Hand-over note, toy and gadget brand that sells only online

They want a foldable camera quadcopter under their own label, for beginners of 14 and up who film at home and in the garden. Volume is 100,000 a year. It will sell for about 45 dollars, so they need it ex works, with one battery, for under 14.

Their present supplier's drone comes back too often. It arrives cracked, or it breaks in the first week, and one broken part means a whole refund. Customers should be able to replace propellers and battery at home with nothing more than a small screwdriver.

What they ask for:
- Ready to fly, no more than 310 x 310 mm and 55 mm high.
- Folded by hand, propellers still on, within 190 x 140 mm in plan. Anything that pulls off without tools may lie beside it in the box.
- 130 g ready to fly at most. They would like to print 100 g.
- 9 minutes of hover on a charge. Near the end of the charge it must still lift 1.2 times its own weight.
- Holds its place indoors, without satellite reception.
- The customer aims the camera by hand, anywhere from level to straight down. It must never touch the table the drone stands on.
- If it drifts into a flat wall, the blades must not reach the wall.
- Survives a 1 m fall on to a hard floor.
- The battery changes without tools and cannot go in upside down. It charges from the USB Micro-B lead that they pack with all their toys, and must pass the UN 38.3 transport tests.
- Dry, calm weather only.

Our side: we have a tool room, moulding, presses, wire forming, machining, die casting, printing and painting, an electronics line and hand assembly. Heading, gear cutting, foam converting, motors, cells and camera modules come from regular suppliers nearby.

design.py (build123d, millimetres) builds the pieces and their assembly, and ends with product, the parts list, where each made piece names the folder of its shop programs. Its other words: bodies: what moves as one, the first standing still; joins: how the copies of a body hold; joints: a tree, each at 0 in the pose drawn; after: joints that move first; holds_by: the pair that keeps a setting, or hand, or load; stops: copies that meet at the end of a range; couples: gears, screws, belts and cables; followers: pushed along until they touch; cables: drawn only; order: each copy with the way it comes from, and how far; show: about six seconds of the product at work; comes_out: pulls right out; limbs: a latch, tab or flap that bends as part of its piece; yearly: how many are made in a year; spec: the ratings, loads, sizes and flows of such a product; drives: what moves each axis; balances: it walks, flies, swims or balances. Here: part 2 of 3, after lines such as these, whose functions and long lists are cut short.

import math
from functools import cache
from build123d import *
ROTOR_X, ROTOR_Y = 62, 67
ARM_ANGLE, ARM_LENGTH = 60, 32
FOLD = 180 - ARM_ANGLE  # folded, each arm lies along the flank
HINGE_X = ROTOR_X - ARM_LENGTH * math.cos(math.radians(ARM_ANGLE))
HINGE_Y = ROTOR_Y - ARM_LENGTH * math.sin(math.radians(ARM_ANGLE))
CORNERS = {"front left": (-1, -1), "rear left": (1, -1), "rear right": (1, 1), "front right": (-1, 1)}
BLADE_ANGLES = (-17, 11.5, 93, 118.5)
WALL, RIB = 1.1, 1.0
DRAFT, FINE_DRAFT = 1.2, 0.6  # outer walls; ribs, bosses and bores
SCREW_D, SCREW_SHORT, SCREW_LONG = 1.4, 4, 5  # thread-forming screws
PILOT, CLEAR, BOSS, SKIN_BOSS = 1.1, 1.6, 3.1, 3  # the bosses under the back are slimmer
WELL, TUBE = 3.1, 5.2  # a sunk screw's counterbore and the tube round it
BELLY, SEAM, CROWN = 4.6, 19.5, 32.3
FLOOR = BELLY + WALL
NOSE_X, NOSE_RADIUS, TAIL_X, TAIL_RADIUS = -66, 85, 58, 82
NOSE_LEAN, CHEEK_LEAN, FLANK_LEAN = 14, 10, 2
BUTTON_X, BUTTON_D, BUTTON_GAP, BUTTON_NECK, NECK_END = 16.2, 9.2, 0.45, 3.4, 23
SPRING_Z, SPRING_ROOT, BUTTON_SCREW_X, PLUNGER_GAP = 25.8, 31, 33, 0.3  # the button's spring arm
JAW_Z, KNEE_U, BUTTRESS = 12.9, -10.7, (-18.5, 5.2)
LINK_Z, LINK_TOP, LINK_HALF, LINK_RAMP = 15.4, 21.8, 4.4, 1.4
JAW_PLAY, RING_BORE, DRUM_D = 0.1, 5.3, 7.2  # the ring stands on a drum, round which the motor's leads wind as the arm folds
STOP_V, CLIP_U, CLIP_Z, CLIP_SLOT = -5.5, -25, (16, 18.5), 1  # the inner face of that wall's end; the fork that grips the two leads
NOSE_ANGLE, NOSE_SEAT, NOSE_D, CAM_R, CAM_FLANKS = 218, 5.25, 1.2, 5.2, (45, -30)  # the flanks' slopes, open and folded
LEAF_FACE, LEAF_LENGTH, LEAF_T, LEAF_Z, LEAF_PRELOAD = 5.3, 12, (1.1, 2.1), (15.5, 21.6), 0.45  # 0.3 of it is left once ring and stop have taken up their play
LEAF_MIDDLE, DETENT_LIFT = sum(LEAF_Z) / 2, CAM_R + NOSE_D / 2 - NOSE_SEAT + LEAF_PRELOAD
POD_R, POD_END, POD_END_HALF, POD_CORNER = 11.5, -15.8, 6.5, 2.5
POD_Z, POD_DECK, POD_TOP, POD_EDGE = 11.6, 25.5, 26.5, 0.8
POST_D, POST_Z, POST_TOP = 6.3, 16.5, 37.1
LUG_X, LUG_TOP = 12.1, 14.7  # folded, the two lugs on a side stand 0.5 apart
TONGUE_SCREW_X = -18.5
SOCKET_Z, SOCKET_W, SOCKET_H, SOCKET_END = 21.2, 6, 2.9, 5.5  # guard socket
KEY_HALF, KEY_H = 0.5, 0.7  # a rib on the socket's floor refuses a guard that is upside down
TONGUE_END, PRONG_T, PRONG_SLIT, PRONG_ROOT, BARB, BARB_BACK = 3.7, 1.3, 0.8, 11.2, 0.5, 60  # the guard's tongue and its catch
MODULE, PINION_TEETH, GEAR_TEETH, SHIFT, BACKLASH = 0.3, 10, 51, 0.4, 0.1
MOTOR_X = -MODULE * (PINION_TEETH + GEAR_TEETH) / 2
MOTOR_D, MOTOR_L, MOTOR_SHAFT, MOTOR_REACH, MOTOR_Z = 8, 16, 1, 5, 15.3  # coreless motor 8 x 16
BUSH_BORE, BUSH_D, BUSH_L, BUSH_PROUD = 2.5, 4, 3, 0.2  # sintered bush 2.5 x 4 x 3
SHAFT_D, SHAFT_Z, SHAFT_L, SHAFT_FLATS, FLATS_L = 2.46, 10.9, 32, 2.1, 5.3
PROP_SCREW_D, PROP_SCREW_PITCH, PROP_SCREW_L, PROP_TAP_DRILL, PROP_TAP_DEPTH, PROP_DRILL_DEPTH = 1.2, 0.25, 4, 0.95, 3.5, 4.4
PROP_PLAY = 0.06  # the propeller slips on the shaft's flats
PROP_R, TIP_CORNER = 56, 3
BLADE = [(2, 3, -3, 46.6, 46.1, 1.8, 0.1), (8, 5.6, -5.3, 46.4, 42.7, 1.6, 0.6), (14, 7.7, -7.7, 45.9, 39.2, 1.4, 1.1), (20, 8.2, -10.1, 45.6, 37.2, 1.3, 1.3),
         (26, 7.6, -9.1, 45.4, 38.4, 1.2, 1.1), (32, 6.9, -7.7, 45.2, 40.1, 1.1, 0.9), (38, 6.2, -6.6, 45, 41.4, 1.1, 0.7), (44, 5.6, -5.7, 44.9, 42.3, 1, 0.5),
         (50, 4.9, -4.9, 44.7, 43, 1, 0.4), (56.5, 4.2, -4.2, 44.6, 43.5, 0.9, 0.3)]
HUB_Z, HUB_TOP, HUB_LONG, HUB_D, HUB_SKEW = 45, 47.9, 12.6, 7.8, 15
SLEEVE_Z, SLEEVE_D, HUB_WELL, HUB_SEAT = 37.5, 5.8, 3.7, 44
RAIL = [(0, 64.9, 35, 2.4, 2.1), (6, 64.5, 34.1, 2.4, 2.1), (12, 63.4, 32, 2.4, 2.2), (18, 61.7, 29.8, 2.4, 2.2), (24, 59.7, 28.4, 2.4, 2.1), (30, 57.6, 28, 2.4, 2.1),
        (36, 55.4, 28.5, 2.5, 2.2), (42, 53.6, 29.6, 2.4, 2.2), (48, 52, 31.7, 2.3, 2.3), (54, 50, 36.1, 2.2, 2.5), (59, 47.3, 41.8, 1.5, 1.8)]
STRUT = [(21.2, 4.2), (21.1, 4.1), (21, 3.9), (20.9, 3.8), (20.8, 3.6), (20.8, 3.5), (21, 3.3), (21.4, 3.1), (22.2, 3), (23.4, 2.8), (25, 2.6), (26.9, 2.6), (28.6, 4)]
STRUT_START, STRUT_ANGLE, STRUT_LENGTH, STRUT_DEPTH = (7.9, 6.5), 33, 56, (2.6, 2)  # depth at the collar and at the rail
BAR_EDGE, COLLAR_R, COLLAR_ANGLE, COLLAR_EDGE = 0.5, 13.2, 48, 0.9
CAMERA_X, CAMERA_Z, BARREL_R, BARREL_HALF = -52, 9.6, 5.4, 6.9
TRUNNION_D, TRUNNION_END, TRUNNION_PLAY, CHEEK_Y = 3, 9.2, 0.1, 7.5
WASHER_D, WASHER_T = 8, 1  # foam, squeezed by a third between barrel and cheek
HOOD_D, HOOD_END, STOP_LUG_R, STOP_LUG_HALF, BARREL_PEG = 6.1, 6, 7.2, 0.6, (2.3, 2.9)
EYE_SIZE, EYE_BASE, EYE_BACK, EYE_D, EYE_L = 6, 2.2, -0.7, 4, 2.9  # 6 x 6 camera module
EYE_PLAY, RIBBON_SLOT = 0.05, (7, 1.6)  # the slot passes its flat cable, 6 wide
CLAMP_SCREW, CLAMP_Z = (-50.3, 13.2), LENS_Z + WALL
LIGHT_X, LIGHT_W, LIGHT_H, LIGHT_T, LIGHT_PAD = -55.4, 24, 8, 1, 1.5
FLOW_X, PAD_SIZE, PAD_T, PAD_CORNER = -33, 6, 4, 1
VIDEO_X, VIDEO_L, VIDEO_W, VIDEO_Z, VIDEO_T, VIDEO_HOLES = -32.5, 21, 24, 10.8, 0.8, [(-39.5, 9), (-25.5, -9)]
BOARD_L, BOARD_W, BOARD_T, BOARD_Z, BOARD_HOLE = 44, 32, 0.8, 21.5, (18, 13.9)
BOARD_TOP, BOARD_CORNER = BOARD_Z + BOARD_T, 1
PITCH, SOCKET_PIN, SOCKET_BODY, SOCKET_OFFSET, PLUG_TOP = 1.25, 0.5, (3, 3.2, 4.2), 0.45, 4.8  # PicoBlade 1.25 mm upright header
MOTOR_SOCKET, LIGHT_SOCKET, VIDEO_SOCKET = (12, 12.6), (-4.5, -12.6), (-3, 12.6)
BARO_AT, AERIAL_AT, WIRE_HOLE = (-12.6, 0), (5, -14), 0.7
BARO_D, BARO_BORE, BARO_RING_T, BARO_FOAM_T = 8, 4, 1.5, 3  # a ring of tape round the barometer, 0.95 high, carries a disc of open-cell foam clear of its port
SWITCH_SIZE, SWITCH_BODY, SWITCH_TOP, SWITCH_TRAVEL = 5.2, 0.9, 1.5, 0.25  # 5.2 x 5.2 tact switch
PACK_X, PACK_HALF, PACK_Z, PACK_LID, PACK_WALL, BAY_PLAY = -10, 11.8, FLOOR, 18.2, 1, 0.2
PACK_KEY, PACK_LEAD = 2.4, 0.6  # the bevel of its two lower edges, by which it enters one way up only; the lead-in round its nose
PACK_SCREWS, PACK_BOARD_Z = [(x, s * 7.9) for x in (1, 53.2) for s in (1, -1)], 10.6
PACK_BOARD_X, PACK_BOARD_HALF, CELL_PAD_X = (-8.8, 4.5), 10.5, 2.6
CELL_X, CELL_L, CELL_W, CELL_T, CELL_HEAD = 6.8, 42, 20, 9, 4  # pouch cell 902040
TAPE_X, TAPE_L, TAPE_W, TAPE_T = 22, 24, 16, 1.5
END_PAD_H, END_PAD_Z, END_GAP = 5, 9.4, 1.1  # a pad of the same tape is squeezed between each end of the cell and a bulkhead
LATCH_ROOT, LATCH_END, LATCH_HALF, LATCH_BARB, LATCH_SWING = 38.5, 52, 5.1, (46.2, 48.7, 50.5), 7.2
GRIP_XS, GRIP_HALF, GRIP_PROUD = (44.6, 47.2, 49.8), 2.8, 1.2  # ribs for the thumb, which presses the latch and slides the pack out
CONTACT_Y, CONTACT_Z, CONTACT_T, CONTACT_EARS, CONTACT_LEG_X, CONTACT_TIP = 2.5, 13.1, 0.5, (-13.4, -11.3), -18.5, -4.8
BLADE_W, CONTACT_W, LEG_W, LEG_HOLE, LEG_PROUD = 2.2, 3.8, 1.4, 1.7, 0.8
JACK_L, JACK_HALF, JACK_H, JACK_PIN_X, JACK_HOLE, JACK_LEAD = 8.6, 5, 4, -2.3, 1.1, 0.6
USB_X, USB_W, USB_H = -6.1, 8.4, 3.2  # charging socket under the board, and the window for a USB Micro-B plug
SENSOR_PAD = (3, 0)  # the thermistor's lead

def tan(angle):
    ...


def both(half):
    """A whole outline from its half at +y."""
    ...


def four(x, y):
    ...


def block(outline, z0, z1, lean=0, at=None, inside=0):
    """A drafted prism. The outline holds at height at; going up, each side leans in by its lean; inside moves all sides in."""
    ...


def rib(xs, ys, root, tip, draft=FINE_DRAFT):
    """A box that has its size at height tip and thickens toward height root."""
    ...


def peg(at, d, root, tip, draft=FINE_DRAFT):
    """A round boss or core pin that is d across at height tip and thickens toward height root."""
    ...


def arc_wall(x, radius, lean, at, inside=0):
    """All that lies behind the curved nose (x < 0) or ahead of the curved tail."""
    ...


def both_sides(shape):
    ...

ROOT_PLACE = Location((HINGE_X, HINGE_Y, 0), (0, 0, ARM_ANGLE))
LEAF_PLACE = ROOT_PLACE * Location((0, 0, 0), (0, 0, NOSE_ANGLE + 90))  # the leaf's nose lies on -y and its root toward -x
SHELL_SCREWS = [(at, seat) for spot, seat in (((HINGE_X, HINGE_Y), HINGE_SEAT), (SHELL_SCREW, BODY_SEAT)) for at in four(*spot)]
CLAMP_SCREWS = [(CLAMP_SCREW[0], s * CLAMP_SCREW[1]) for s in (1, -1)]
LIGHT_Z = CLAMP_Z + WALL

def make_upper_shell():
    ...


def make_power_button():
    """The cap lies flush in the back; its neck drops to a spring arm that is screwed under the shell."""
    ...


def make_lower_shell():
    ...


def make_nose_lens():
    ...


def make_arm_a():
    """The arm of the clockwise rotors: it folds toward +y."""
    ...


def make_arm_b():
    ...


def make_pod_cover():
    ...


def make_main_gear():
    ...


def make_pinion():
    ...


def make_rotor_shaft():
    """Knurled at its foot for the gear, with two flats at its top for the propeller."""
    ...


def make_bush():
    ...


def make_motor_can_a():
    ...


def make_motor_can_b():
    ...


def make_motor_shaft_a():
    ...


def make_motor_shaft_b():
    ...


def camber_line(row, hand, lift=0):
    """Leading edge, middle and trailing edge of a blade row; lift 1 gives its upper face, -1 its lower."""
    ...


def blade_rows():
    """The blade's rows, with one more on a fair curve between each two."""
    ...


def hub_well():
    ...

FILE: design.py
def propeller(hand):
    """hand 1 turns anticlockwise seen from above, -1 clockwise."""
    sections = []
    for row in blade_rows():
        top, under = camber_line(row, hand, 1), camber_line(row, hand, -1)
        sections.append(Wire([Edge.make_three_point_arc(*top), Edge.make_line(top[2], under[2]), Edge.make_three_point_arc(*reversed(under)), Edge.make_line(under[0], top[0])]))
    with BuildPart() as blade:
        add(Solid.make_loft(sections))
        with BuildSketch(Plane.XY.offset(SLEEVE_Z - 2)) as plan:  # rounded tip
            tip_half = BLADE[-1][1]
            Polygon(*both([(0, 20), (PROP_R - 4, tip_half + 1), (PROP_R - 0.3, tip_half - 1.2)]), align=None)
            fillet(plan.vertices().group_by(Axis.X)[-1], TIP_CORNER)
        extrude(amount=HUB_TOP, mode=Mode.INTERSECT)
    with BuildPart() as prop:
        with BuildSketch(Plane.XY.offset(HUB_Z)) as lozenge:
            Polygon((HUB_LONG * 0.62, 0), (0, HUB_D * 0.6), (-HUB_LONG * 0.62, 0), (0, -HUB_D * 0.6), align=None, rotation=hand * HUB_SKEW)
            fillet([v for v in lozenge.vertices() if abs(v.X) > HUB_D / 2], 1.7)
            fillet([v for v in lozenge.vertices() if abs(v.X) < HUB_D / 2], HUB_D / 2)
        extrude(amount=HUB_TOP - HUB_Z)
        chamfer(prop.edges().group_by(Axis.Z)[-1], 0.3)
        add(peg((0, 0), SLEEVE_D, HUB_Z + 0.5, SLEEVE_Z))
        with PolarLocations(0, 2):
            add(blade.part)
        with BuildSketch(Plane.XY.offset(SLEEVE_Z)):  # the socket for the shaft's flats
            Circle((SHAFT_D + PROP_PLAY) / 2)
            Rectangle(2 * SHAFT_D, SHAFT_FLATS + PROP_PLAY, mode=Mode.INTERSECT)
        extrude(amount=SHAFT_Z + SHAFT_L - SLEEVE_Z, mode=Mode.SUBTRACT)
        add([hub_well(), peg((0, 0), PROP_SCREW_D + 0.2, SLEEVE_Z + 1, HUB_TOP, 0), Solid.make_cone(SHAFT_D / 2 + 0.2, SHAFT_FLATS / 2 - 0.1, 0.8, Plane.XY.offset(SLEEVE_Z))], mode=Mode.SUBTRACT)
    return prop.part


def make_propeller_a():
    return propeller(-1)


def make_propeller_b():
    return propeller(1)


# ---------------------------------------------------------------- guard

RAIL_ROWS = [(-y, *rest) for y, *rest in reversed(RAIL[1:])] + RAIL
STRUT_WAY = Vector(1, 0).rotate(Axis.Z, STRUT_ANGLE)


def strut_centres():
    return [Vector(*STRUT_START, z) + STRUT_WAY * (STRUT_LENGTH * k / (len(STRUT) - 1)) for k, (z, _) in enumerate(STRUT)]


def bar_section(centre, way, width, depth):
    with BuildSketch(Plane(centre, x_dir=Vector(0, 0, 1).cross(way), z_dir=way)) as section:
        RectangleRounded(width, depth, BAR_EDGE)
    return section.sketch.wire()


def make_guard():
    depth, (deep, shallow) = SOCKET_H - 0.15, STRUT_DEPTH
    struts = [bar_section(p, STRUT_WAY, width, deep + (shallow - deep) * k / (len(STRUT) - 1)) for k, (p, (_, width)) in enumerate(zip(strut_centres(), STRUT))]
    with BuildPart() as guard:
        with BuildSketch(Plane.XY.offset(SOCKET_Z - depth / 2)):  # collar
            Circle(COLLAR_R)
        extrude(amount=depth)
        fillet(guard.edges().filter_by(GeomType.CIRCLE), COLLAR_EDGE)
        add(block([(0, 0), (POD_R, -POD_R * tan(COLLAR_ANGLE)), (2 * POD_R, 0), (POD_R, POD_R * tan(COLLAR_ANGLE))], POD_Z, POD_TOP), mode=Mode.INTERSECT)
        add(both_sides(Solid.make_loft(struts)))
        add(peg((0, 0), 2 * POD_R - 0.2, POD_Z, POD_TOP, 0), mode=Mode.SUBTRACT)
        with BuildSketch(Plane.XY.offset(SOCKET_Z - depth / 2)):  # the tongue, and beside it a prong that clicks behind the socket's wall
            half, catch = SOCKET_W / 2 - 0.1, SOCKET_END - 0.05
            back, crest, heel = half - PRONG_T, half + 0.1 + BARB, catch - BARB / tan(BARB_BACK)
            Polygon((POD_R, -half), (POD_R, half), (catch + 0.1 / tan(BARB_BACK), half), (heel, crest), (heel - 0.25, crest), (TONGUE_END, half - 0.2), (TONGUE_END, back), (PRONG_ROOT, back),
                    (PRONG_ROOT, back - PRONG_SLIT), (TONGUE_END, back - PRONG_SLIT), (TONGUE_END, 0.6 - half), (TONGUE_END + 1, -half), align=None)
        extrude(amount=depth)
        add(rib((0, POD_R - 0.05), (-KEY_HALF - 0.25, back - PRONG_SLIT), POD_Z, SOCKET_Z - SOCKET_H / 2 + KEY_H + 0.2, 0), mode=Mode.SUBTRACT)  # the rebate that passes over the key
        add(Solid.make_loft([bar_section((x, y, z), Vector(0, 1, 0), width, depth) for y, x, z, width, depth in RAIL_ROWS]))
    return guard.part


# ---------------------------------------------------------------- cameras and light


def barrel_skin():
    """Half of the camera barrel, standing on its split face, with the lens toward -x."""
    with BuildPart() as skin:
        add(peg((0, 0), 2 * BARREL_R - 0.15, 0, BARREL_HALF))
        fillet(skin.edges().group_by(Axis.Z)[-1], 0.6)
        add([peg((0, 0), TRUNNION_D, 0, TRUNNION_END, 0), rib((0, STOP_LUG_R - 0.1), (-STOP_LUG_HALF + 0.05, STOP_LUG_HALF - 0.05), 0, BARREL_HALF - 0.7)])
        add(Solid.make_cylinder(HOOD_D / 2, HOOD_END, Plane((0, 0, 0), x_dir=(0, 0, -1), z_dir=(-1, 0, 0))).split(Plane.XY))
    return skin.part


def make_camera_half():
    """Two of these, one turned over, make the barrel: the peg of each enters the hole of the other, and they are cemented, with the module between their ribs."""
    end, (x, y), side = BARREL_HALF - RIB, BARREL_PEG, EYE_SIZE / 2 + EYE_PLAY
    front, back, middle = EYE_BACK - EYE_BASE - EYE_PLAY, EYE_BACK + EYE_PLAY, EYE_BACK - EYE_BASE / 2
    with BuildPart() as half:
        add(barrel_skin())
        add(peg((0, 0), 2 * (BARREL_R - RIB) - 0.15, 0, end), mode=Mode.SUBTRACT)
        add(Solid.make_cylinder(EYE_D / 2 + EYE_PLAY, HOOD_END, Plane((0, 0, 0), x_dir=(0, 0, -1), z_dir=(-1, 0, 0))), mode=Mode.SUBTRACT)
        add(rib((BARREL_R - 2, STOP_LUG_R + 1), (-RIBBON_SLOT[1] / 2, RIBBON_SLOT[1] / 2), 0, RIBBON_SLOT[0] / 2), mode=Mode.SUBTRACT)  # the flat cable's way
        add([peg((x, s * y), BOSS - 0.2, end + 0.5, 0) for s in (1, -1)])
        add([rib((-BARREL_R + 0.6, EYE_BACK), (-RIB / 2, RIB / 2), end + 0.5, side), rib((-BARREL_R + 0.6, front), (-RIB / 2, RIB / 2), end + 0.5, EYE_D / 2 + 0.2)])  # beside and before the module
        add(both_sides(rib((middle - RIB / 2, middle + RIB / 2), (side, side + RIB + 0.2), end + 0.5, 0.2)))  # over and under it
        add(both_sides(rib((back, x - 0.8), (y - 0.4 - RIB, y - 0.4), end + 0.5, 0.2)))  # behind it
        add(peg((x, y), PILOT - 0.1, 0, -2, 0))
        chamfer(half.edges().group_by(Axis.Z)[0], 0.2)
        add(peg((x, -y), PILOT, 0, 2.5, 0), mode=Mode.SUBTRACT)
    return half.part


def make_friction_washer():
    with BuildPart() as washer:
        Cylinder(WASHER_D / 2, WASHER_T, align=(Align.CENTER, Align.CENTER, Align.MIN))
        Hole(TRUNNION_D / 2)
    return washer.part


def make_camera_module():
    """The base stands on z = 0 and the lens looks along +z."""
    with BuildPart() as module:
        Box(EYE_SIZE, EYE_SIZE, EYE_BASE, align=(Align.CENTER, Align.CENTER, Align.MIN))
        Cylinder(EYE_D / 2, EYE_BASE + EYE_L, align=(Align.CENTER, Align.CENTER, Align.MIN))
        with Locations((0, 0, EYE_BASE + EYE_L)):
            CounterSinkHole(0.7, 1.4, 0.9, 110)
    return module.part


def make_flow_camera():
    with BuildPart() as module:
        Box(EYE_SIZE, EYE_SIZE, EYE_BASE, align=(Align.CENTER, Align.CENTER, Align.MIN))
        Cylinder(EYE_D / 2, EYE_BASE + WALL, align=(Align.CENTER, Align.CENTER, Align.MIN))
        with Locations((0, 0, EYE_BASE + WALL)):
            CounterSinkHole(0.7, 1.4, 0.9, 110)
    return module.part


def make_camera_clamp():
    """Keeps the barrel's trunnions in their saddles, stops its tilt and carries the light board."""
    x, y = CLAMP_SCREW
    with BuildPart() as clamp:
        with BuildSketch(Plane.XY.offset(CLAMP_Z)):
            Polygon(*both([(LIGHT_X - 1.6, y + 0.2), (LIGHT_X + 0.4, y + 2.2), (x + 2.1, y + 2.2), (x + 2.1, CHEEK_Y - 0.7), (CAMERA_X - STOP_LUG_HALF - 0.03, CHEEK_Y - 0.7)]), align=None)
            with Locations(*CLAMP_SCREWS):
                Circle(CLEAR / 2, mode=Mode.SUBTRACT)
        extrude(amount=WALL)
        add(both_sides(rib((CAMERA_X - 1.3, CAMERA_X + 1.3), (CHEEK_Y + 0.2, CHEEK_Y + 0.2 + WALL), CLAMP_Z, CAMERA_Z + TRUNNION_D / 2 + TRUNNION_PLAY)))
        add(both_sides(rib((LIGHT_X - 1.15, LIGHT_X + LIGHT_T + 1.15), (LIGHT_W / 2 - 1.2, LIGHT_W / 2 + 1.15), LIGHT_Z, LIGHT_Z + 4.5)))
        add(rib((LIGHT_X - 0.07, LIGHT_X + LIGHT_T + 0.07), (-LIGHT_W / 2 - 0.1, LIGHT_W / 2 + 0.1), LIGHT_Z + 5, LIGHT_Z), mode=Mode.SUBTRACT)
    return clamp.part


def make_light_board():
    with BuildPart() as board:
        with BuildSketch():
            RectangleRounded(LIGHT_W, LIGHT_H, BOARD_CORNER)
            with Locations((LIGHT_PAD, 0), (-LIGHT_PAD, 0)):
                Circle(WIRE_HOLE / 2, mode=Mode.SUBTRACT)
        extrude(amount=LIGHT_T)
    return board.part


def make_video_module():
    with BuildPart() as module:
        with BuildSketch():
            RectangleRounded(VIDEO_L, VIDEO_W, 1)
            with Locations(*[(x - VIDEO_X, y) for x, y in VIDEO_HOLES]):
                Circle(CLEAR / 2, mode=Mode.SUBTRACT)
        extrude(amount=VIDEO_T)
        for x, y, length, width, height in ((1, 0, 10, 12, 1.8), (-8.8, 0, 3, 9, 1.2), (-2, -10, 8, 3, 1.2), (0, 9, 5, 4, 1.4)):  # shield can, two flat-cable sockets, memory
            with Locations((x, y, VIDEO_T)):
                Box(length, width, height, align=(Align.CENTER, Align.CENTER, Align.MIN))
    return module.part


def make_foam_pad():
    with BuildPart() as pad:
        with BuildSketch():
            RectangleRounded(PAD_SIZE, PAD_SIZE, PAD_CORNER)
        extrude(amount=PAD_T)
    return pad.part


# ---------------------------------------------------------------- flight board

# Place, ways and turn. The rear motors' sockets are turned round, so that pin 1, the supply's plus, is the outer one on all four.
SOCKETS = [(at, 2, 180 * (at[0] > 0)) for at in four(*MOTOR_SOCKET)] + [(LIGHT_SOCKET, 2, 0), (VIDEO_SOCKET, 4, 0)]
LEG_HOLES = [(CONTACT_LEG_X + CONTACT_T / 2, s * CONTACT_Y) for s in (1, -1)]


def pins(at, count, turn=0):
    return [(at[0] + (k - (count - 1) / 2) * (-PITCH if turn else PITCH), at[1]) for k in range(count)]


def make_flight_board():
    with BuildPart() as board:
        with BuildSketch():
            RectangleRounded(BOARD_L, BOARD_W, BOARD_CORNER)
            for spots, d in ((four(*BOARD_HOLE), CLEAR), (LEG_HOLES, LEG_HOLE), ([AERIAL_AT], WIRE_HOLE), ([p for socket in SOCKETS for p in pins(*socket)], SOCKET_PIN)):
                with Locations(*spots):
                    Circle(d / 2, mode=Mode.SUBTRACT)
        extrude(amount=BOARD_T)
    return board.part


def make_baro_ring():
    with BuildPart() as ring:
        Cylinder(BARO_D / 2, BARO_RING_T, align=(Align.CENTER, Align.CENTER, Align.MIN))
        Hole(BARO_BORE / 2)
    return ring.part


def make_baro_foam():
    with BuildPart() as foam:
        Cylinder(BARO_D / 2, BARO_FOAM_T, align=(Align.CENTER, Align.CENTER, Align.MIN))
    return foam.part


def plug_outline(count, play):
    """A plug in plan, with its two key ribs."""
    length = PITCH * (count - 1) + 2.1
    with BuildSketch() as outline:
        with Locations((0, SOCKET_OFFSET)):
            Rectangle(length + play, 2.3 + play)
        Rectangle(length + 0.4 + play, 0.6 + play)
    return outline.sketch


def socket(count):
    length, width, height = SOCKET_BODY
    with BuildPart() as body:
        with Locations((0, SOCKET_OFFSET)):
            Box(PITCH * (count - 1) + length, width, height, align=(Align.CENTER, Align.CENTER, Align.MIN))
        extrude(plug_outline(count, 0).moved(Location((0, 0, 0.9))), height, mode=Mode.SUBTRACT)
        add([peg(at, SOCKET_PIN - 0.08, -1.8, 3.2, 0) for at in pins((0, 0), count)])
    return body.part


def plug(count):
    with BuildPart() as body:
        extrude(plug_outline(count, 0).moved(Location((0, 0, 0.9))), PLUG_TOP - 0.9)
        add([peg(at, SOCKET_PIN - 0.08, 0, 3.4, 0) for at in pins((0, 0), count)], mode=Mode.SUBTRACT)
    return body.part


def make_socket():
    return socket(2)


def make_plug():
    return plug(2)


def make_video_socket():
    return socket(4)


def make_video_plug():
    return plug(4)


def make_switch_body():
    with BuildPart() as body:
        with BuildSketch():
            RectangleRounded(SWITCH_SIZE, SWITCH_SIZE, 1)
        extrude(amount=SWITCH_BODY)
        with Locations((0, 0, SWITCH_BODY)):
            Hole(1.05, SWITCH_BODY - 0.2)
    return body.part


def make_switch_stem():
    with BuildPart() as stem:
        add(peg((0, 0), 2, 0.2 + SWITCH_TRAVEL, SWITCH_TOP, 0))
    return stem.part


def make_contact():
    """A blade for the pack's jack. Its leg is soldered into the flight board up to a shoulder, and its ears take the pack's push and pull."""
    bend_end, shoulder = CONTACT_LEG_X + 2 * CONTACT_T, BOARD_Z - CONTACT_Z
    with BuildPart() as contact:
        with BuildSketch() as flat:
            Polygon(*both(contact_outline(bend_end)), align=None)
            fillet([v for v in flat.vertices() if v.X > bend_end + 0.1], 0.25)
        extrude(amount=CONTACT_T)
        with BuildSketch(Plane.XZ):
            with Locations((bend_end, 2 * CONTACT_T)):
                Circle(2 * CONTACT_T)
                Circle(CONTACT_T, mode=Mode.SUBTRACT)
                Rectangle(2 * CONTACT_T, 2 * CONTACT_T, align=(Align.MAX, Align.MAX), mode=Mode.INTERSECT)
            with Locations((CONTACT_LEG_X, 2 * CONTACT_T)):
                Rectangle(CONTACT_T, shoulder - 2 * CONTACT_T, align=(Align.MIN, Align.MIN))
        extrude(amount=BLADE_W / 2, both=True)
        add(rib((CONTACT_LEG_X, CONTACT_LEG_X + CONTACT_T), (-LEG_W / 2, LEG_W / 2), shoulder, shoulder + BOARD_T + LEG_PROUD, 0))
    return contact.part


def contact_outline(leg_end):
    """Half of the contact's flat, from its leg to the blade's tip."""
    x0, x1 = CONTACT_EARS
    return [(leg_end, BLADE_W / 2), (x0, BLADE_W / 2), (x0, CONTACT_W / 2), (x1, CONTACT_W / 2), (x1, BLADE_W / 2), (CONTACT_TIP - 1, BLADE_W / 2), (CONTACT_TIP, BLADE_W / 2 - 0.5)]


# ---------------------------------------------------------------- battery pack

PACK_BOARD_TOP = PACK_BOARD_Z + BOARD_T
JACK_PINS = [(JACK_PIN_X, s * CONTACT_Y) for s in (1, -1)]
CELL_PADS = [(CELL_PAD_X, s * CONTACT_Y) for s in (1, -1)]
CELL_Z = PACK_Z + PACK_WALL + TAPE_T


def pack_form(z0, z1, inside=0):
    """The pack's outside, whose end is flush with the tail, or the room inside it."""
    outline, top = both([(PACK_X, PACK_HALF), (TAIL_X + 2, PACK_HALF)]), PACK_LID + PACK_WALL
    section = [(y, z) for z, y in both([(PACK_Z, PACK_HALF - PACK_KEY), (PACK_Z + PACK_KEY, PACK_HALF), (top, PACK_HALF)])]
    with BuildPart() as form:
        add(block(outline, z0, z1, -FINE_DRAFT, PACK_LID, inside))
        add(block(both([(2 * PACK_X, PACK_HALF), (2 * TAIL_X, PACK_HALF)]), z0, z1, [-45, 0, -45, 0], PACK_Z + PACK_KEY, inside), mode=Mode.INTERSECT)
        add(arc_wall(TAIL_X, TAIL_RADIUS, -FLANK_LEAN, SEAM, inside), mode=Mode.INTERSECT)
        if not inside:
            add(Plane.YZ * block(section, PACK_X - 1, TAIL_X + 1, -45, PACK_X + PACK_LEAD + 0.1), mode=Mode.INTERSECT)
    return form.part


def make_battery_tray():
    floor, (ramp, crest, catch) = PACK_Z + PACK_WALL, LATCH_BARB
    with BuildPart() as fittings:
        add([peg(at, BOSS, PACK_Z, PACK_BOARD_Z if at[0] < CELL_X else PACK_BOARD_TOP) for at in PACK_SCREWS])
        add(both_sides(rib((PACK_X + 1.6, PACK_X + 1.6 + RIB), (PACK_BOARD_HALF - 0.7, PACK_HALF), PACK_Z, PACK_BOARD_Z)))  # ledges under the board
        add(rib((CELL_X - END_GAP - PACK_WALL, CELL_X - END_GAP), (-PACK_HALF, PACK_HALF), PACK_Z, END_PAD_Z + END_PAD_H))  # the bulkhead between board and cell
    with BuildPart() as tray:
        add(pack_form(PACK_Z, PACK_LID))
        add(pack_form(floor, PACK_LID + 1, PACK_WALL), mode=Mode.SUBTRACT)
        add(rib((PACK_X - 1, PACK_X + 2), (-JACK_HALF - 0.15, JACK_HALF + 0.15), PACK_LID + 1, PACK_BOARD_TOP - 0.1), mode=Mode.SUBTRACT)
        add(rib((PACK_X - 1, PACK_X + 2), (-USB_W / 2, USB_W / 2), PACK_LID + 1, PACK_BOARD_Z - USB_H), mode=Mode.SUBTRACT)
        add(fittings.part & pack_form(PACK_Z + PACK_WALL / 2, PACK_LID, PACK_WALL / 2))
        add([peg(at, PILOT, PACK_BOARD_TOP, floor) for at in PACK_SCREWS], mode=Mode.SUBTRACT)
        with BuildSketch(Plane.XY.offset(PACK_Z)):  # the latch is a tongue of the floor
            with Locations((LATCH_ROOT, 0)):
                Rectangle(LATCH_END - LATCH_ROOT + 1, 2 * LATCH_HALF + 2, align=(Align.MIN, Align.CENTER))
                Rectangle(LATCH_END - LATCH_ROOT, 2 * LATCH_HALF, align=(Align.MIN, Align.CENTER), mode=Mode.SUBTRACT)
        extrude(amount=PACK_WALL, mode=Mode.SUBTRACT)
        with BuildSketch(Plane.XZ.offset(GRIP_HALF + 0.7), Plane.XZ.offset(-LATCH_HALF)):  # a barb each side of the grip
            Polygon((ramp, PACK_Z), (crest, BELLY + 0.1), (catch, BELLY + 0.1), (catch, PACK_Z), align=None)
        extrude(amount=LATCH_HALF - GRIP_HALF - 0.7)
        add([rib((x - RIB / 2, x + RIB / 2), (-GRIP_HALF, GRIP_HALF), PACK_Z, BELLY - GRIP_PROUD, DRAFT) for x in GRIP_XS])
    return tray.part


def lid_wells():
    return [peg(at, WELL, PACK_LID + PACK_WALL + 1, PACK_BOARD_TOP + PACK_WALL) for at in PACK_SCREWS]


def make_battery_lid():
    wall_x, wall_z = CELL_X + CELL_L + END_GAP, CELL_Z + 0.15
    with BuildPart() as lid:
        add(pack_form(PACK_LID, PACK_LID + PACK_WALL))
        add([peg(at, TUBE - 0.1, PACK_LID + 0.5, PACK_BOARD_TOP) for at in PACK_SCREWS])
        add(rib((PACK_X + 0.1, PACK_X + PACK_WALL), (-JACK_HALF, JACK_HALF), PACK_LID + 0.2, PACK_BOARD_TOP + JACK_H + 0.1, 0))
        add(both_sides(rib((CELL_X + 3, CELL_X + CELL_L - 3), (PACK_HALF - PACK_WALL - 1.1, PACK_HALF - PACK_WALL - 0.1), PACK_LID + 0.5, PACK_LID - 0.8, 0)))  # pilot lips
        add(rib((wall_x, wall_x + PACK_WALL), (-TAPE_W / 2 - 0.5, TAPE_W / 2 + 0.5), PACK_LID + 0.5, wall_z))  # the bulkhead behind the cell, which also stops the latch short of it
        chamfer(lid.edges().group_by(Axis.Z)[0].sort_by(Axis.X)[0], 0.5)
        add([*lid_wells(), *(peg(at, CLEAR, PACK_BOARD_Z, PACK_LID, 0) for at in PACK_SCREWS)], mode=Mode.SUBTRACT)
        with BuildSketch(Plane.XY.offset(PACK_LID)):  # vents
            with Locations((CELL_X + CELL_L / 2, 0)):
                with GridLocations(3.6, 9, 9, 2):
                    SlotOverall(5.5, 1.3, rotation=90)
        extrude(amount=PACK_WALL, mode=Mode.SUBTRACT)
    return lid.part


def make_battery_board():
    with BuildPart() as board:
        with BuildSketch():
            with Locations((sum(PACK_BOARD_X) / 2, 0)):
                RectangleRounded(PACK_BOARD_X[1] - PACK_BOARD_X[0], 2 * PACK_BOARD_HALF, BOARD_CORNER)
            for spots, d in ((PACK_SCREWS[:2], CLEAR), (JACK_PINS + CELL_PADS, JACK_HOLE), ([SENSOR_PAD], WIRE_HOLE)):
                with Locations(*spots):
                    Circle(d / 2, mode=Mode.SUBTRACT)
        extrude(amount=BOARD_T)
    return board.part


def make_battery_jack():
    mouth, slot_z = PACK_X + 0.2, CONTACT_Z - PACK_BOARD_TOP
    ys, zs = (CONTACT_Y - BLADE_W / 2 - 0.2, CONTACT_Y + BLADE_W / 2 + 0.2), (slot_z - 0.02, slot_z + CONTACT_T + 0.02)
    with BuildPart() as jack:
        add(rib((mouth, mouth + JACK_L), (-JACK_HALF, JACK_HALF), 0, JACK_H, 0))
        add([peg(at, JACK_HOLE - 0.1, -1.8, 0, 0) for at in JACK_PINS])
        add(both_sides(rib((mouth, CONTACT_TIP + 0.4), ys, *zs, 0)), mode=Mode.SUBTRACT)  # the gap between its sprung contacts
        add(both_sides(Plane.YZ * rib(ys, zs, mouth, mouth + JACK_LEAD / tan(25), 25)), mode=Mode.SUBTRACT)  # funnel mouths
    return jack.part


def make_cell():
    with BuildPart() as cell:
        add(rib((CELL_HEAD, CELL_L), (-CELL_W / 2, CELL_W / 2), 0, CELL_T, 0))
        fillet(cell.edges().filter_by(Axis.X), 2.5)
        add(rib((0, CELL_HEAD), (-CELL_W / 2 + 1, CELL_W / 2 - 1), 1.5, CELL_T - 1, 0))  # taped tabs
    return cell.part


def make_cell_pad():
    with BuildPart() as pad:
        with BuildSketch():
            RectangleRounded(TAPE_L, TAPE_W, PAD_CORNER)
        extrude(amount=TAPE_T)
    return pad.part


def make_end_pad():
    with BuildPart() as pad:
        with BuildSketch():
            RectangleRounded(END_PAD_H, TAPE_W, PAD_CORNER)
        extrude(amount=TAPE_T)
    return pad.part


# ---------------------------------------------------------------- screws


def pan_screw(d, length, head_d, head_h, point):
    with BuildPart() as screw:
        Cylinder(head_d / 2, head_h, align=(Align.CENTER, Align.CENTER, Align.MIN))
        fillet(screw.edges().group_by(Axis.Z)[-1], 0.45 * head_h)
        Cylinder(d / 2, length - point[0], align=(Align.CENTER, Align.CENTER, Align.MAX))
        add(Solid.make_cone(point[1] / 2, d / 2, point[0], Plane.XY.offset(-length)))
        with Locations((0, 0, head_h)):
            for turn in (0, 90):
                Box(0.55 * head_d, 0.35, head_h, rotation=(0, 0, turn), mode=Mode.SUBTRACT)
    return screw.part


def make_short_screw():
    return pan_screw(SCREW_D, SCREW_SHORT, 2.7, 1.16, (1.1, 0.3))


def make_long_screw():
    return pan_screw(SCREW_D, SCREW_LONG, 2.7, 1.16, (1.1, 0.3))


def make_propeller_screw():
    return pan_screw(PROP_SCREW_D, PROP_SCREW_L, 2.5, 0.8, (0.15, 0.9))

# ---------------------------------------------------------------- assembly

PODS = [Location((sx * ROTOR_X, sy * ROTOR_Y, 0), (0, 0, sy * (90 - sx * (90 - ARM_ANGLE)))) for sx, sy in CORNERS.values()]
ROTORS = [Location((x, y, 0), (0, 0, angle)) for (x, y), angle in zip(four(ROTOR_X, ROTOR_Y), BLADE_ANGLES)]
OVER = (180, 0, 0)
MOTORS = [pod * Location((MOTOR_X, 0, MOTOR_Z), OVER) for pod in PODS]

if __name__ == "__main__":
    arm_a, arm_b, washer = make_arm_a(), make_arm_b(), make_friction_washer()
    cover, guard, gear, pinion, shaft, bush = make_pod_cover(), make_guard(), make_main_gear(), make_pinion(), make_rotor_shaft(), make_bush()
    can_a, can_b, armature_a, armature_b = make_motor_can_a(), make_motor_can_b(), make_motor_shaft_a(), make_motor_shaft_b()
    prop_a, prop_b, camera_half, contact, end_pad = make_propeller_a(), make_propeller_b(), make_camera_half(), make_contact(), make_end_pad()
    short_screw, long_screw, prop_screw, two_way_socket, two_way_plug = make_short_screw(), make_long_screw(), make_propeller_screw(), make_socket(), make_plug()
    assembly = Compound(children=[
        Location() * make_lower_shell(),  # Lower shell-1
        Location() * make_upper_shell(),  # Upper shell-1
        Location() * make_nose_lens(),  # Nose lens-1
        Location() * make_power_button(),  # Power button-1
        *[pod * arm_a for pod in PODS[0::2]],  # Arm A
        *[pod * arm_b for pod in PODS[1::2]],  # Arm B
        *[pod * cover for pod in PODS],  # Pod cover
        *[pod * guard for pod in PODS],  # Guard
        *[pod * Location((0, 0, z)) * bush for pod in PODS for z in (POST_Z - BUSH_PROUD, POST_TOP + BUSH_PROUD - BUSH_L)],  # Bush
        *[motor * can_a for motor in MOTORS[0::2]],  # Motor can A
        *[motor * can_b for motor in MOTORS[1::2]],  # Motor can B
        *[motor * armature_a for motor in MOTORS[0::2]],  # Motor shaft A
        *[motor * armature_b for motor in MOTORS[1::2]],  # Motor shaft B
        *[pod * Location((MOTOR_X, 0, 0)) * pinion for pod in PODS],  # Pinion
        *[pod * gear for pod in PODS],  # Main gear
        *[rotor * Location((0, 0, SHAFT_Z)) * shaft for rotor in ROTORS],  # Rotor shaft
        *[rotor * prop_a for rotor in ROTORS[0::2]],  # Propeller A
        *[rotor * prop_b for rotor in ROTORS[1::2]],  # Propeller B
        *[rotor * Location((0, 0, HUB_SEAT)) * prop_screw for rotor in ROTORS],  # Propeller screw
        *[Location((CAMERA_X, 0, CAMERA_Z), (turn, 0, 0)) * camera_half for turn in (90, -90)],  # Camera half
        *[Location((CAMERA_X, 0, CAMERA_Z), (turn, 0, 0)) * Location((0, 0, BARREL_HALF)) * washer for turn in (90, -90)],  # Friction washer
        Location((CAMERA_X + EYE_BACK, 0, CAMERA_Z), (0, -90, 0)) * make_camera_module(),  # Camera module-1
        Location() * make_camera_clamp(),  # Camera clamp-1
        Location(Plane((LIGHT_X + LIGHT_T, 0, LIGHT_Z + LIGHT_H / 2), x_dir=(0, -1, 0), z_dir=(-1, 0, 0))) * make_light_board(),  # Light board-1
        Location((FLOW_X, 0, FLOOR + EYE_BASE), OVER) * make_flow_camera(),  # Flow camera-1
        Location((FLOW_X, 0, FLOOR + EYE_BASE)) * make_foam_pad(),  # Foam pad-1
        Location((*BARO_AT, BOARD_TOP)) * make_baro_ring(),  # Baro ring-1
        Location((*BARO_AT, BOARD_TOP + BARO_RING_T)) * make_baro_foam(),  # Baro foam-1
        Location((VIDEO_X, 0, VIDEO_Z)) * make_video_module(),  # Video module-1
        *[Location((0, s * CONTACT_Y, CONTACT_Z)) * contact for s in (1, -1)],  # Contact
        Location((0, 0, BOARD_Z)) * make_flight_board(),  # Flight board-1
        *[Location((*at, BOARD_TOP), (0, 0, turn)) * two_way_socket for at, _, turn in SOCKETS[:5]],  # Socket
        *[Location((*at, BOARD_TOP), (0, 0, turn)) * two_way_plug for at, _, turn in SOCKETS[:5]],  # Plug
        Location((*VIDEO_SOCKET, BOARD_TOP)) * make_video_socket(),  # Video socket-1
        Location((*VIDEO_SOCKET, BOARD_TOP)) * make_video_plug(),  # Video plug-1
        Location((BUTTON_X, 0, BOARD_TOP)) * make_switch_body(),  # Switch body-1
        Location((BUTTON_X, 0, BOARD_TOP)) * make_switch_stem(),  # Switch stem-1
        Location() * make_battery_tray(),  # Battery tray-1
        Location() * make_battery_lid(),  # Battery lid-1
        Location((0, 0, PACK_BOARD_Z)) * make_battery_board(),  # Battery board-1
        Location((0, 0, PACK_BOARD_TOP)) * make_battery_jack(),  # Battery jack-1
        Location((CELL_X, 0, CELL_Z)) * make_cell(),  # Cell-1
        Location((TAPE_X, 0, CELL_Z - TAPE_T)) * make_cell_pad(),  # Cell pad-1
        *[Location((x, 0, END_PAD_Z + END_PAD_H / 2), (0, turn, 0)) * end_pad for x, turn in ((CELL_X, -90), (CELL_X + CELL_L, 90))],  # End pad
        *[Location((*at, seat), OVER) * long_screw for at, seat in SHELL_SCREWS],  # Long screw
        *[Location((*at, LIGHT_Z)) * long_screw for at in CLAMP_SCREWS],  # Long screw
        *[Location((*at, PACK_BOARD_TOP + PACK_WALL)) * long_screw for at in PACK_SCREWS],  # Long screw
        *[pod * Location(at, OVER) * short_screw for pod in PODS for at in ((LUG_X, 0, POD_Z - WALL), (TONGUE_SCREW_X, 0, LINK_Z - WALL))],  # Short screw
        *[Location((*at, BOARD_TOP)) * short_screw for at in four(*BOARD_HOLE)],  # Short screw
        *[Location((*at, VIDEO_Z + VIDEO_T)) * short_screw for at in VIDEO_HOLES],  # Short screw
        Location((BUTTON_SCREW_X, 0, SPRING_Z), OVER) * short_screw,  # Short screw-15
    ])


# ---------------------------------------------------------------- product


def copies(name, first, last):
    return [f"{name}-{k}" for k in range(first, last + 1)]


def made(name, material, finish, **more):
    return {name: {"folder": name.lower().replace(" ", "_"), "material": material, "finish": finish, **more}}


def cable(d, finish, *stations):
    """A cable through (body, point) stations; it leaves and arrives straight, and bends evenly between them."""
    points = [Vector(p) for _, p in stations]
    legs = [(b - a).normalized() for a, b in zip(points, points[1:])]
    ways = [legs[0], *((a + b).normalized() for a, b in zip(legs, legs[1:])), legs[-1]]
    return {"d": d, "finish": finish, "through": [[body, list(p), list(way)] for (body, _), p, way in zip(stations, points, ways)]}


def in_frame(*points):
    return [("frame", p) for p in points]


def into_plug(at, side):
    """The last stations of a lead that drops into its plug from the side (-1 or 1) along x."""
    top = BOARD_TOP + PLUG_TOP
    return in_frame((at[0] + 2.2 * side, at[1] - math.copysign(0.5, at[1]), top + 2.4), (at[0], at[1], top + 0.4), (*at, top - 0.1))


def motor_lead(k, pole):
    """Up out of the motor, down its duct, along the arm's channel, round the drum under the ring, through a slack loop and the fork in the root, to its plug.

    Folding winds 8 mm more on the drum, at a radius of 4; the loop holds 10.
    """
    corner, (sx, sy) = list(CORNERS.items())[k]
    hand, top, apart = sx * sy, MOTOR_Z + MOTOR_L, 0.22 * pole
    duct, race, drum = MOTOR_X - MOTOR_D / 2 - 0.55, (JAW_Z + WALL + LINK_Z) / 2, DRUM_D / 2 + 0.6
    in_pod = [(x, 2 * apart, z) for x, z in ((MOTOR_X + 0.6, top - 0.4), (MOTOR_X + 0.6, top), (MOTOR_X - 2, top + 2.2), (duct, top), (duct, LINK_TOP - 0.8))]
    in_link = [(duct - 1.9, -1.4, LINK_Z + 3.2), (TONGUE_SCREW_X, -2.4, LINK_Z + 2.6), (-ARM_LENGTH + 10, -2.2, LINK_Z + 1.4), (-ARM_LENGTH + 6, -2.2, race), (-ARM_LENGTH + 3, 1 - drum, race)]
    in_root = [(0, -drum, race), (-5, STOP_V, race), (KNEE_U, STOP_V - 0.2, race), (KNEE_U - 4, -5, JAW_Z - 1.4), (BUTTRESS[0] - 0.5, -3.5, FLOOR + 2.4), (CLIP_U + 4, 0, FLOOR + 4), (CLIP_U + 3.5, 1.2, CLIP_Z[0] - 2),
               (CLIP_U + 1.5, 0, CLIP_Z[0] + 0.8), (CLIP_U - 1, 0, CLIP_Z[0] + 1), (CLIP_U - 4.5, -1, SEAM + 2)]
    in_body = [*((ROOT_PLACE * Location((u, v + apart, z + apart))).position for u, v, z in in_root), (BOARD_L / 2 + 3, MOTOR_SOCKET[1] - 2.6 + apart, BOARD_TOP + 5 + apart)]
    in_arm = [*in_pod, *((x, hand * (y + apart), z + apart) for x, y, z in in_link)]
    colour = (("red", "blue"), ("white", "black"))[k % 2][pole < 0]
    return cable(0.6, f"{colour} plastic", *((f"{corner} arm", (PODS[k] * Location(p)).position) for p in in_arm), *in_frame(*((sx * x, sy * y, z) for x, y, z in in_body)),
                 *into_plug(pins(*SOCKETS[k])[pole < 0], sx))


ARMS, PROPELLERS, CANS, ARMATURES = ([f"{name} {hand}-{k}" for k in (1, 2) for hand in "AB"] for name in ("Arm", "Propeller", "Motor can", "Motor shaft"))
BLACK, GLOSS, FOAM = "#2b2c31 plastic", "#1b1b20 plastic", "dark grey foam"
# Turning is seen from the shaft's end. The motors hang shaft down and drive through one mesh, so motor A turns its rotor clockwise seen from above, and B anticlockwise.
MOTOR_TYPES = {hand: f"coreless motor 8 x 16, {turning}, knurled shaft 1, 3.7 V, 56000 rpm, {plus} lead plus in its plug's cavity 1" for hand, turning, plus in (("A", "clockwise", "red"), ("B", "anticlockwise", "white"))}
SWITCH = "tactile switch 5.2 x 5.2 x 1.5, surface mount, 2.6 N"  # the controller asks for a press of two seconds
# A rotor lifts 28 g in hover, at 6000 rpm and 2.5 mN m. With 0.45 ohm in each motor, 0.12 in its driver and leads and 0.09 in the pack,
# full throttle gives 49 g on a full cell, 41 g at 3.7 V and 38 g at 3.5 V: 1.75, 1.45 and 1.35 times the weight.
RATIO, MOTOR_RPM, MOTOR_TORQUE, MESH_EFFICIENCY = GEAR_TEETH / PINION_TEETH, 39000, (0.0006, 0.0009), 0.9  # under load, at 4 V; N m, rated and peak
GUARD_PULL, GUARD_AWAY, PACK_PULL, UP, DOWN = 12, 150, 70, [0, 0, 1], [0, 0, -1]
VIDEO_TOP = VIDEO_Z + VIDEO_T
LEAF_SWING = math.degrees(DETENT_LIFT / LEAF_LENGTH) + 0.5
PRONG_SWING = math.degrees(BARB / (PRONG_ROOT - SOCKET_END + BARB)) + 0.6
BUTTON_SWING = math.degrees((PLUNGER_GAP + SWITCH_TRAVEL) / (SPRING_ROOT - BUTTON_X))
PARKED = {f"{corner} rotor": sx * sy * (angle - 90) for (corner, (sx, sy)), angle in zip(CORNERS.items(), BLADE_ANGLES)}  # blades across the body, clear of one folding arm; with all four folded they lie side by side, 55 degrees to the body
GUARDS_OFF = {f"{corner} guard": GUARD_AWAY for corner in CORNERS}

bodies = {"frame": ["Lower shell-1"], "camera": [*copies("Camera half", 1, 2), *copies("Friction washer", 1, 2), "Camera module-1"], "switch": ["Switch stem-1"],
          "battery": ["Battery tray-1", "Battery lid-1", "Battery board-1", "Battery jack-1", "Cell-1", "Cell pad-1", *copies("End pad", 1, 2), *copies("Long screw", 11, 14)]}
joins, joints, stops, couples, drives, limbs, followers, arm_steps, guard_steps = ([] for _ in range(9))
for k, (corner, (sx, sy)) in enumerate(CORNERS.items(), 1):
    pod, arm, prop, can, armature, hand = PODS[k - 1], ARMS[k - 1], PROPELLERS[k - 1], CANS[k - 1], ARMATURES[k - 1], sx * sy
    out, bushes, screws = list(pod.x_axis.direction), copies("Bush", 2 * k - 1, 2 * k), copies("Short screw", 2 * k - 1, 2 * k)
    bodies |= {f"{corner} arm": [arm, f"Pod cover-{k}", can, *bushes, *screws], f"{corner} guard": [f"Guard-{k}"],
               f"{corner} propeller": [f"Rotor shaft-{k}", f"Main gear-{k}", prop, f"Propeller screw-{k}"], f"{corner} armature": [armature, f"Pinion-{k}"]}
    joins += [[part, arm, "press"] for part in (*bushes, can)]
    joins += [[f"Pinion-{k}", armature, "press"], [f"Main gear-{k}", f"Rotor shaft-{k}", "press"]]
    joints += [
        {"name": f"{corner} fold", "type": "hinge", "on": "frame", "moves": f"{corner} arm", "at": [sx * HINGE_X, sy * HINGE_Y, LINK_Z], "axis": [0, 0, hand], "range": [0, FOLD],
         "after": PARKED | GUARDS_OFF, "holds_by": ["Lower shell-1", arm]},
        {"name": f"{corner} rotor", "type": "hinge", "on": f"{corner} arm", "moves": f"{corner} propeller", "at": [sx * ROTOR_X, sy * ROTOR_Y, POST_TOP], "axis": [0, 0, -hand]},
        {"name": f"{corner} motor", "type": "hinge", "on": f"{corner} arm", "moves": f"{corner} armature", "at": list(MOTORS[k - 1].position), "axis": [0, 0, -hand]},
        {"name": f"{corner} guard", "type": "slide", "on": f"{corner} arm", "moves": f"{corner} guard", "at": list((pod * Location((POD_R, 0, SOCKET_Z))).position), "axis": out, "range": [0, GUARD_AWAY],
         "comes_out": True, "holds_by": [f"Guard-{k}", arm]}]
    stops += [{"joint": f"{corner} fold", "at": angle, "between": [arm, "Lower shell-1"]} for angle in (0, FOLD)]
    stops.append({"joint": f"{corner} guard", "at": 0, "between": [f"Guard-{k}", arm]})
    couples.append({"follows": f"{corner} motor", "drive": f"{corner} rotor", "ratio": -RATIO, "between": [f"Pinion-{k}", f"Main gear-{k}"]})
    drives.append({"joint": f"{corner} rotor", "by": [can, armature], "rated": MOTOR_TORQUE[0] * RATIO * MESH_EFFICIENCY, "peak": MOTOR_TORQUE[1] * RATIO * MESH_EFFICIENCY,
                   "speed": MOTOR_RPM * 6 / RATIO, "brake": False})
    box = [(sx * (HINGE_X - LEAF_LENGTH + 2), sy * (HINGE_Y - LEAF_FACE - 3.9), LEAF_Z[0] - 0.1), (sx * (HINGE_X + NOSE_D + 0.6), sy * (HINGE_Y - DRUM_D / 2 - 0.3), LINK_TOP)]
    root = (LEAF_PLACE * Location((-LEAF_LENGTH, -LEAF_FACE - LEAF_T[1] / 2))).position
    limbs.append({"name": f"{corner} detent", "of": "Lower shell-1", "box": [list(map(min, *box)), list(map(max, *box))], "at": [sx * root.X, sy * root.Y, LEAF_MIDDLE], "axis": [0, 0, -hand], "range": [0, LEAF_SWING]})
    prong = SOCKET_W / 2 - 0.1 - PRONG_T
    limbs.append({"name": f"{corner} prong", "of": f"Guard-{k}", "box": [[TONGUE_END - 0.2, prong - 0.2, SOCKET_Z - SOCKET_H], [PRONG_ROOT - 0.5, SOCKET_W / 2 + BARB + 0.1, SOCKET_Z + SOCKET_H]],
                  "at": list((pod * Location((PRONG_ROOT, prong + PRONG_T / 2, SOCKET_Z))).position), "axis": UP, "range": [0, PRONG_SWING]})
    followers += [{"joint": f"{corner} {limb}", "between": [f"{corner} {limb}", arm], "toward": -1} for limb in ("detent", "prong")]
    arm_steps += [
        {"group": f"motor {k}", "steps": [{"put": [can, armature]}, {"put": [f"Pinion-{k}"], "from": DOWN, "travel": 8}]},
        {"group": f"shaft {k}", "steps": [{"put": [f"Rotor shaft-{k}"]}, {"put": [f"Main gear-{k}"], "from": DOWN, "travel": 10}]},
        {"group": f"arm {k}", "steps": [{"put": [arm]}, {"put": bushes[:1], "from": DOWN, "travel": 12}, {"put": bushes[1:], "from": UP, "travel": 8}, {"put": [f"@motor {k}"], "from": DOWN, "travel": 25},
                                        {"put": [f"@shaft {k}"], "from": DOWN, "travel": 36}, {"put": [f"Pod cover-{k}"], "from": DOWN, "travel": 10}, {"put": screws, "from": DOWN, "travel": 15}]},
        {"put": [f"@arm {k}"], "from": UP, "travel": 25}]
    guard_steps.append({"put": [f"Guard-{k}"], "from": out, "travel": GUARD_PULL})

# Supply: one rail, 3.7 V from the cell, 3.4 A in hover and 7 A at full throttle. It runs through the cell's two leads, the battery board's resettable fuse,
# the jack and the two brass contacts to the flight board's planes. The board's regulator makes 3.0 V, 0.1 A, for controller, gyroscope, barometer and radio.
# Motors: 1.65 A each at full throttle, from Q1 to Q4 (20 A) through sockets J1 to J4 and two leads each; pin 1 is plus on all four. They have no brakes or encoders.
# Each driver's current is read at a shunt of 20 milliohms. The controller shortens its pulses to hold it to 2 A. It takes 0.1 s at that limit for a jammed rotor
# only while duty times cell voltage stays under 2 V; a rotor that is speeding up takes more, for its back-EMF.
# Nose light: 35 mA, from Q5 through J5. Video module: 0.3 A from Q6 and a serial pair through J6; it feeds both cameras by flat cables.
# Charging: 5 V from the pack's USB socket through its charger chip, 0.28 A, with the pack pulled out; the cell's thermistor, on a third lead, stops it outside 0 to 50 C.
# Stop: the power button, lost signal, a jammed rotor or a flat cell makes the controller turn off Q1 to Q6; pulling the pack cuts everything.
cables = [motor_lead(k, pole) for k in range(4) for pole in (1, -1)]
for side, colour, pin in zip((1, -1), ("red", "black"), pins(LIGHT_SOCKET, 2)):
    y, z = side * LIGHT_PAD, LIGHT_Z + LIGHT_H / 2
    cables.append(cable(0.6, f"{colour} plastic", *in_frame((LIGHT_X + LIGHT_T, y, z), (LIGHT_X + 4, y, z), (-36, y / 2 - 3, 25), (-16, y / 2 - 8, 29)), *into_plug(pin, -1)))
for d, colour, (x, y) in ((1.2, "red", CELL_PADS[0]), (1.2, "black", CELL_PADS[1]), (0.5, "white", SENSOR_PAD)):
    over = END_PAD_Z + END_PAD_H + 1
    cables.append(cable(d, f"{colour} plastic", *(("battery", p) for p in ((CELL_X, y, over), (CELL_X - 0.6, y, over), (x, y, PACK_BOARD_TOP + 0.4), (x, y, PACK_BOARD_TOP)))))
for k, (colour, pin) in enumerate(zip(("white", "yellow", "black", "red"), pins(VIDEO_SOCKET, 4))):
    y = 5 + 0.7 * k
    cables.append(cable(0.5, f"{colour} plastic", *in_frame((-23.6, y, VIDEO_TOP), (-23.6, y, 15), (-24, y, 24), (-17, y + 1, 29.3)), *into_plug(pin, -1)))
cables += [
    cable(0.3, "#c8781e plastic", *(("camera", (CAMERA_X + x, 0, CAMERA_Z)) for x in (EYE_BACK, BARREL_R - 1)),
          *in_frame((CAMERA_X + BARREL_R + 1.8, 0, 12), (-45.6, 0, 17), (-43.6, 0, 18.5), (-41.4, 0, 16), (-41.4, 0, VIDEO_TOP + 1.2))),
    cable(0.3, "#c8781e plastic", *in_frame((FLOW_X, -EYE_SIZE / 2, FLOOR + 2.2), (FLOW_X, -6, 8.2), (FLOW_X - 1, -12, 9.2), (FLOW_X - 1.5, -13.8, 10.8), (FLOW_X - 1.5, -12.4, VIDEO_TOP + 0.6), (FLOW_X - 1.5, -11.5, VIDEO_TOP + 0.6))),
    cable(0.8, "grey plastic", *in_frame((-37, 7, VIDEO_TOP), (-37, 7, 14), (-39, 9, 21), (-46, 10, 25), (-51, 2, 26), (-50, -10, 26))),  # video aerial
    cable(0.6, "white plastic", *in_frame((*AERIAL_AT, BOARD_TOP), (*AERIAL_AT, BOARD_TOP + 1), (2, -16.5, 26.5), (-8, -17.5, 26.5), (-22, -19, 26)))]  # radio aerial


def spin(turns):
    return {rotor: parked + 360 * turns for rotor, parked in PARKED.items()}


def fold(end, angle):
    return {f"{end} {side} fold": angle for side in ("left", "right")}


product = {
    "name": "Folding camera quadcopter",
    "yearly": 100000,
    "pieces": {
        **made("Lower shell", "ABS", BLACK), **made("Upper shell", "ABS", BLACK), **made("Power button", "ABS", BLACK), **made("Nose lens", "PC", "#dcdcf0 plastic"),
        **made("Arm A", "ABS", GLOSS), **made("Arm B", "ABS", GLOSS), **made("Pod cover", "ABS", GLOSS), **made("Guard", "PP", GLOSS),
        **made("Propeller A", "PP", BLACK), **made("Propeller B", "PP", BLACK),
        **made("Main gear", "acetal (POM)", "#e6e0c8 plastic"), **made("Pinion", "PA6", "white plastic"),
        **made("Rotor shaft", "cold-heading steel C10C", "nickel", threads=[{"male": False, "d": PROP_SCREW_D, "pitch": PROP_SCREW_PITCH, "from": [0, 0, SHAFT_L], "to": [0, 0, SHAFT_L - PROP_TAP_DEPTH]}]),
        **made("Camera half", "ABS", GLOSS), **made("Camera clamp", "ABS", BLACK), **made("Battery tray", "ABS", BLACK), **made("Battery lid", "ABS", BLACK),
        **made("Contact", "brass C260", "tin"), **made("Foam pad", "foam", FOAM), **made("Cell pad", "foam", FOAM), **made("End pad", "foam", FOAM), **made("Friction washer", "foam", FOAM),
        **made("Baro ring", "foam", FOAM), **made("Baro foam", "foam", FOAM),
        **made("Flight board", "FR4", "green"), **made("Light board", "FR4", "white"), **made("Battery board", "FR4", "green"),
        **{f"Motor can {hand}": {"bought": motor, "material": "steel, nickel plated", "finish": "nickel", "grams": 3.45} for hand, motor in MOTOR_TYPES.items()},
        **{f"Motor shaft {hand}": {"bought": motor, "material": "stainless steel", "finish": "steel", "grams": 0.15} for hand, motor in MOTOR_TYPES.items()},
        "Bush": {"bought": "sintered bronze bush 2.5 x 4 x 3", "material": "sintered bronze", "finish": "bronze", "grams": 0.15},
        "Camera module": {"bought": "camera module 6 x 6, 720p, on a flat cable", "material": "plastic and glass", "finish": "black plastic", "grams": 0.3},
        "Flow camera": {"bought": "optical flow camera module 6 x 6, on a flat cable", "material": "plastic and glass", "finish": "black plastic", "grams": 0.25},
        "Video module": {"bought": "Wi-Fi video module for two cameras, 3.7 V 1 W", "material": "FR4", "finish": "#1f6b3a plastic", "grams": 2.2},
        "Cell": {"bought": "lithium polymer pouch cell 902040, 3.7 V, 600 mAh, 25C, with protection board and thermistor, leads", "material": "cell in aluminium foil", "finish": "aluminium", "grams": 15},
        "Battery jack": {"bought": "blade receptacle for boards, 2 way, 5 mm pitch, funnel entry, 8 A", "material": "nylon and phosphor bronze", "finish": "black plastic", "grams": 0.5},
        "Socket": {"bought": "1.25 mm upright header, 2 way, keyed, 2 A", "material": "nylon and brass", "finish": "#efe9d8 plastic", "grams": 0.07},
        "Plug": {"bought": "1.25 mm crimp plug, 2 way, keyed, 2 A", "material": "nylon and brass", "finish": "white plastic", "grams": 0.05},
        "Video socket": {"bought": "1.25 mm upright header, 4 way, keyed", "material": "nylon and brass", "finish": "#efe9d8 plastic", "grams": 0.11},
        "Video plug": {"bought": "1.25 mm crimp plug, 4 way, keyed", "material": "nylon and brass", "finish": "white plastic", "grams": 0.09},
        "Switch body": {"bought": SWITCH, "material": "nylon and steel", "finish": "steel", "grams": 0.06},
        "Switch stem": {"bought": SWITCH, "material": "brass", "finish": "brass", "grams": 0.02},
        "Short screw": {"bought": f"TAPPING {SCREW_D}x{SCREW_SHORT}", "finish": "blackened steel"},
        "Long screw": {"bought": f"TAPPING {SCREW_D}x{SCREW_LONG}", "finish": "blackened steel"},
        "Propeller screw": {"bought": f"pan head screw M{PROP_SCREW_D} x {PROP_SCREW_L}, cross recess, with locking patch", "material": "steel", "finish": "blackened steel", "grams": 0.06,
                            "threads": [{"male": True, "d": PROP_SCREW_D, "pitch": PROP_SCREW_PITCH, "from": [0, 0, 0], "to": [0, 0, -PROP_SCREW_L]}]},
    },
    "bodies": bodies,
    "joins": [
        *joins, ["Camera half-1", "Camera half-2", "glue"], *([f"Friction washer-{k}", f"Camera half-{k}", "glue"] for k in (1, 2)), ["Camera module-1", "Camera half-1", "glue"],
        ["Foam pad-1", "Flow camera-1", "glue"], ["Baro ring-1", "Flight board-1", "glue"], ["Baro foam-1", "Baro ring-1", "glue"],
        ["Cell pad-1", "Battery tray-1", "glue"], *([pad, "Cell-1", "glue"] for pad in ("Cell pad-1", *copies("End pad", 1, 2))), ["Battery jack-1", "Battery board-1", "solder"],
        *([part, "Flight board-1", "solder"] for part in (*copies("Socket", 1, 5), "Video socket-1", "Switch body-1", "Contact-1", "Contact-2")),
        *([f"Plug-{k}", f"Socket-{k}", "press"] for k in range(1, 6)), ["Video plug-1", "Video socket-1", "press"]],  # the plugs hold by their friction locks and pull out by hand
    "joints": [
        *joints,
        {"name": "camera tilt", "type": "hinge", "on": "frame", "moves": "camera", "at": [CAMERA_X, 0, CAMERA_Z], "axis": [0, -1, 0], "range": [0, 90], "holds_by": ["Friction washer-1", "Lower shell-1"]},
        {"name": "battery", "type": "slide", "on": "frame", "moves": "battery", "at": [0, 0, PACK_Z], "axis": [1, 0, 0], "range": [0, PACK_PULL], "comes_out": True, "after": {"latch": LATCH_SWING},
         "holds_by": ["Battery tray-1", "Lower shell-1"]},
        {"name": "switch", "type": "slide", "on": "frame", "moves": "switch", "at": [BUTTON_X, 0, BOARD_TOP], "axis": DOWN, "range": [0, SWITCH_TRAVEL]}],
    "limbs": [
        *limbs,
        {"name": "latch", "of": "Battery tray-1", "box": [[LATCH_ROOT, -LATCH_HALF - 0.3, 0], [LATCH_END + 0.5, LATCH_HALF + 0.3, PACK_Z + PACK_WALL + 0.3]], "at": [LATCH_ROOT, 0, PACK_Z + PACK_WALL / 2],
         "axis": [0, -1, 0], "range": [0, LATCH_SWING]},
        {"name": "button", "of": "Power button-1", "box": [[BUTTON_X - BUTTON_D, -BUTTON_D, BOARD_TOP], [SPRING_ROOT, BUTTON_D, CROWN + 1]], "at": [SPRING_ROOT, 0, SPRING_Z + RIB / 2],
         "axis": [0, -1, 0], "range": [0, BUTTON_SWING]}],
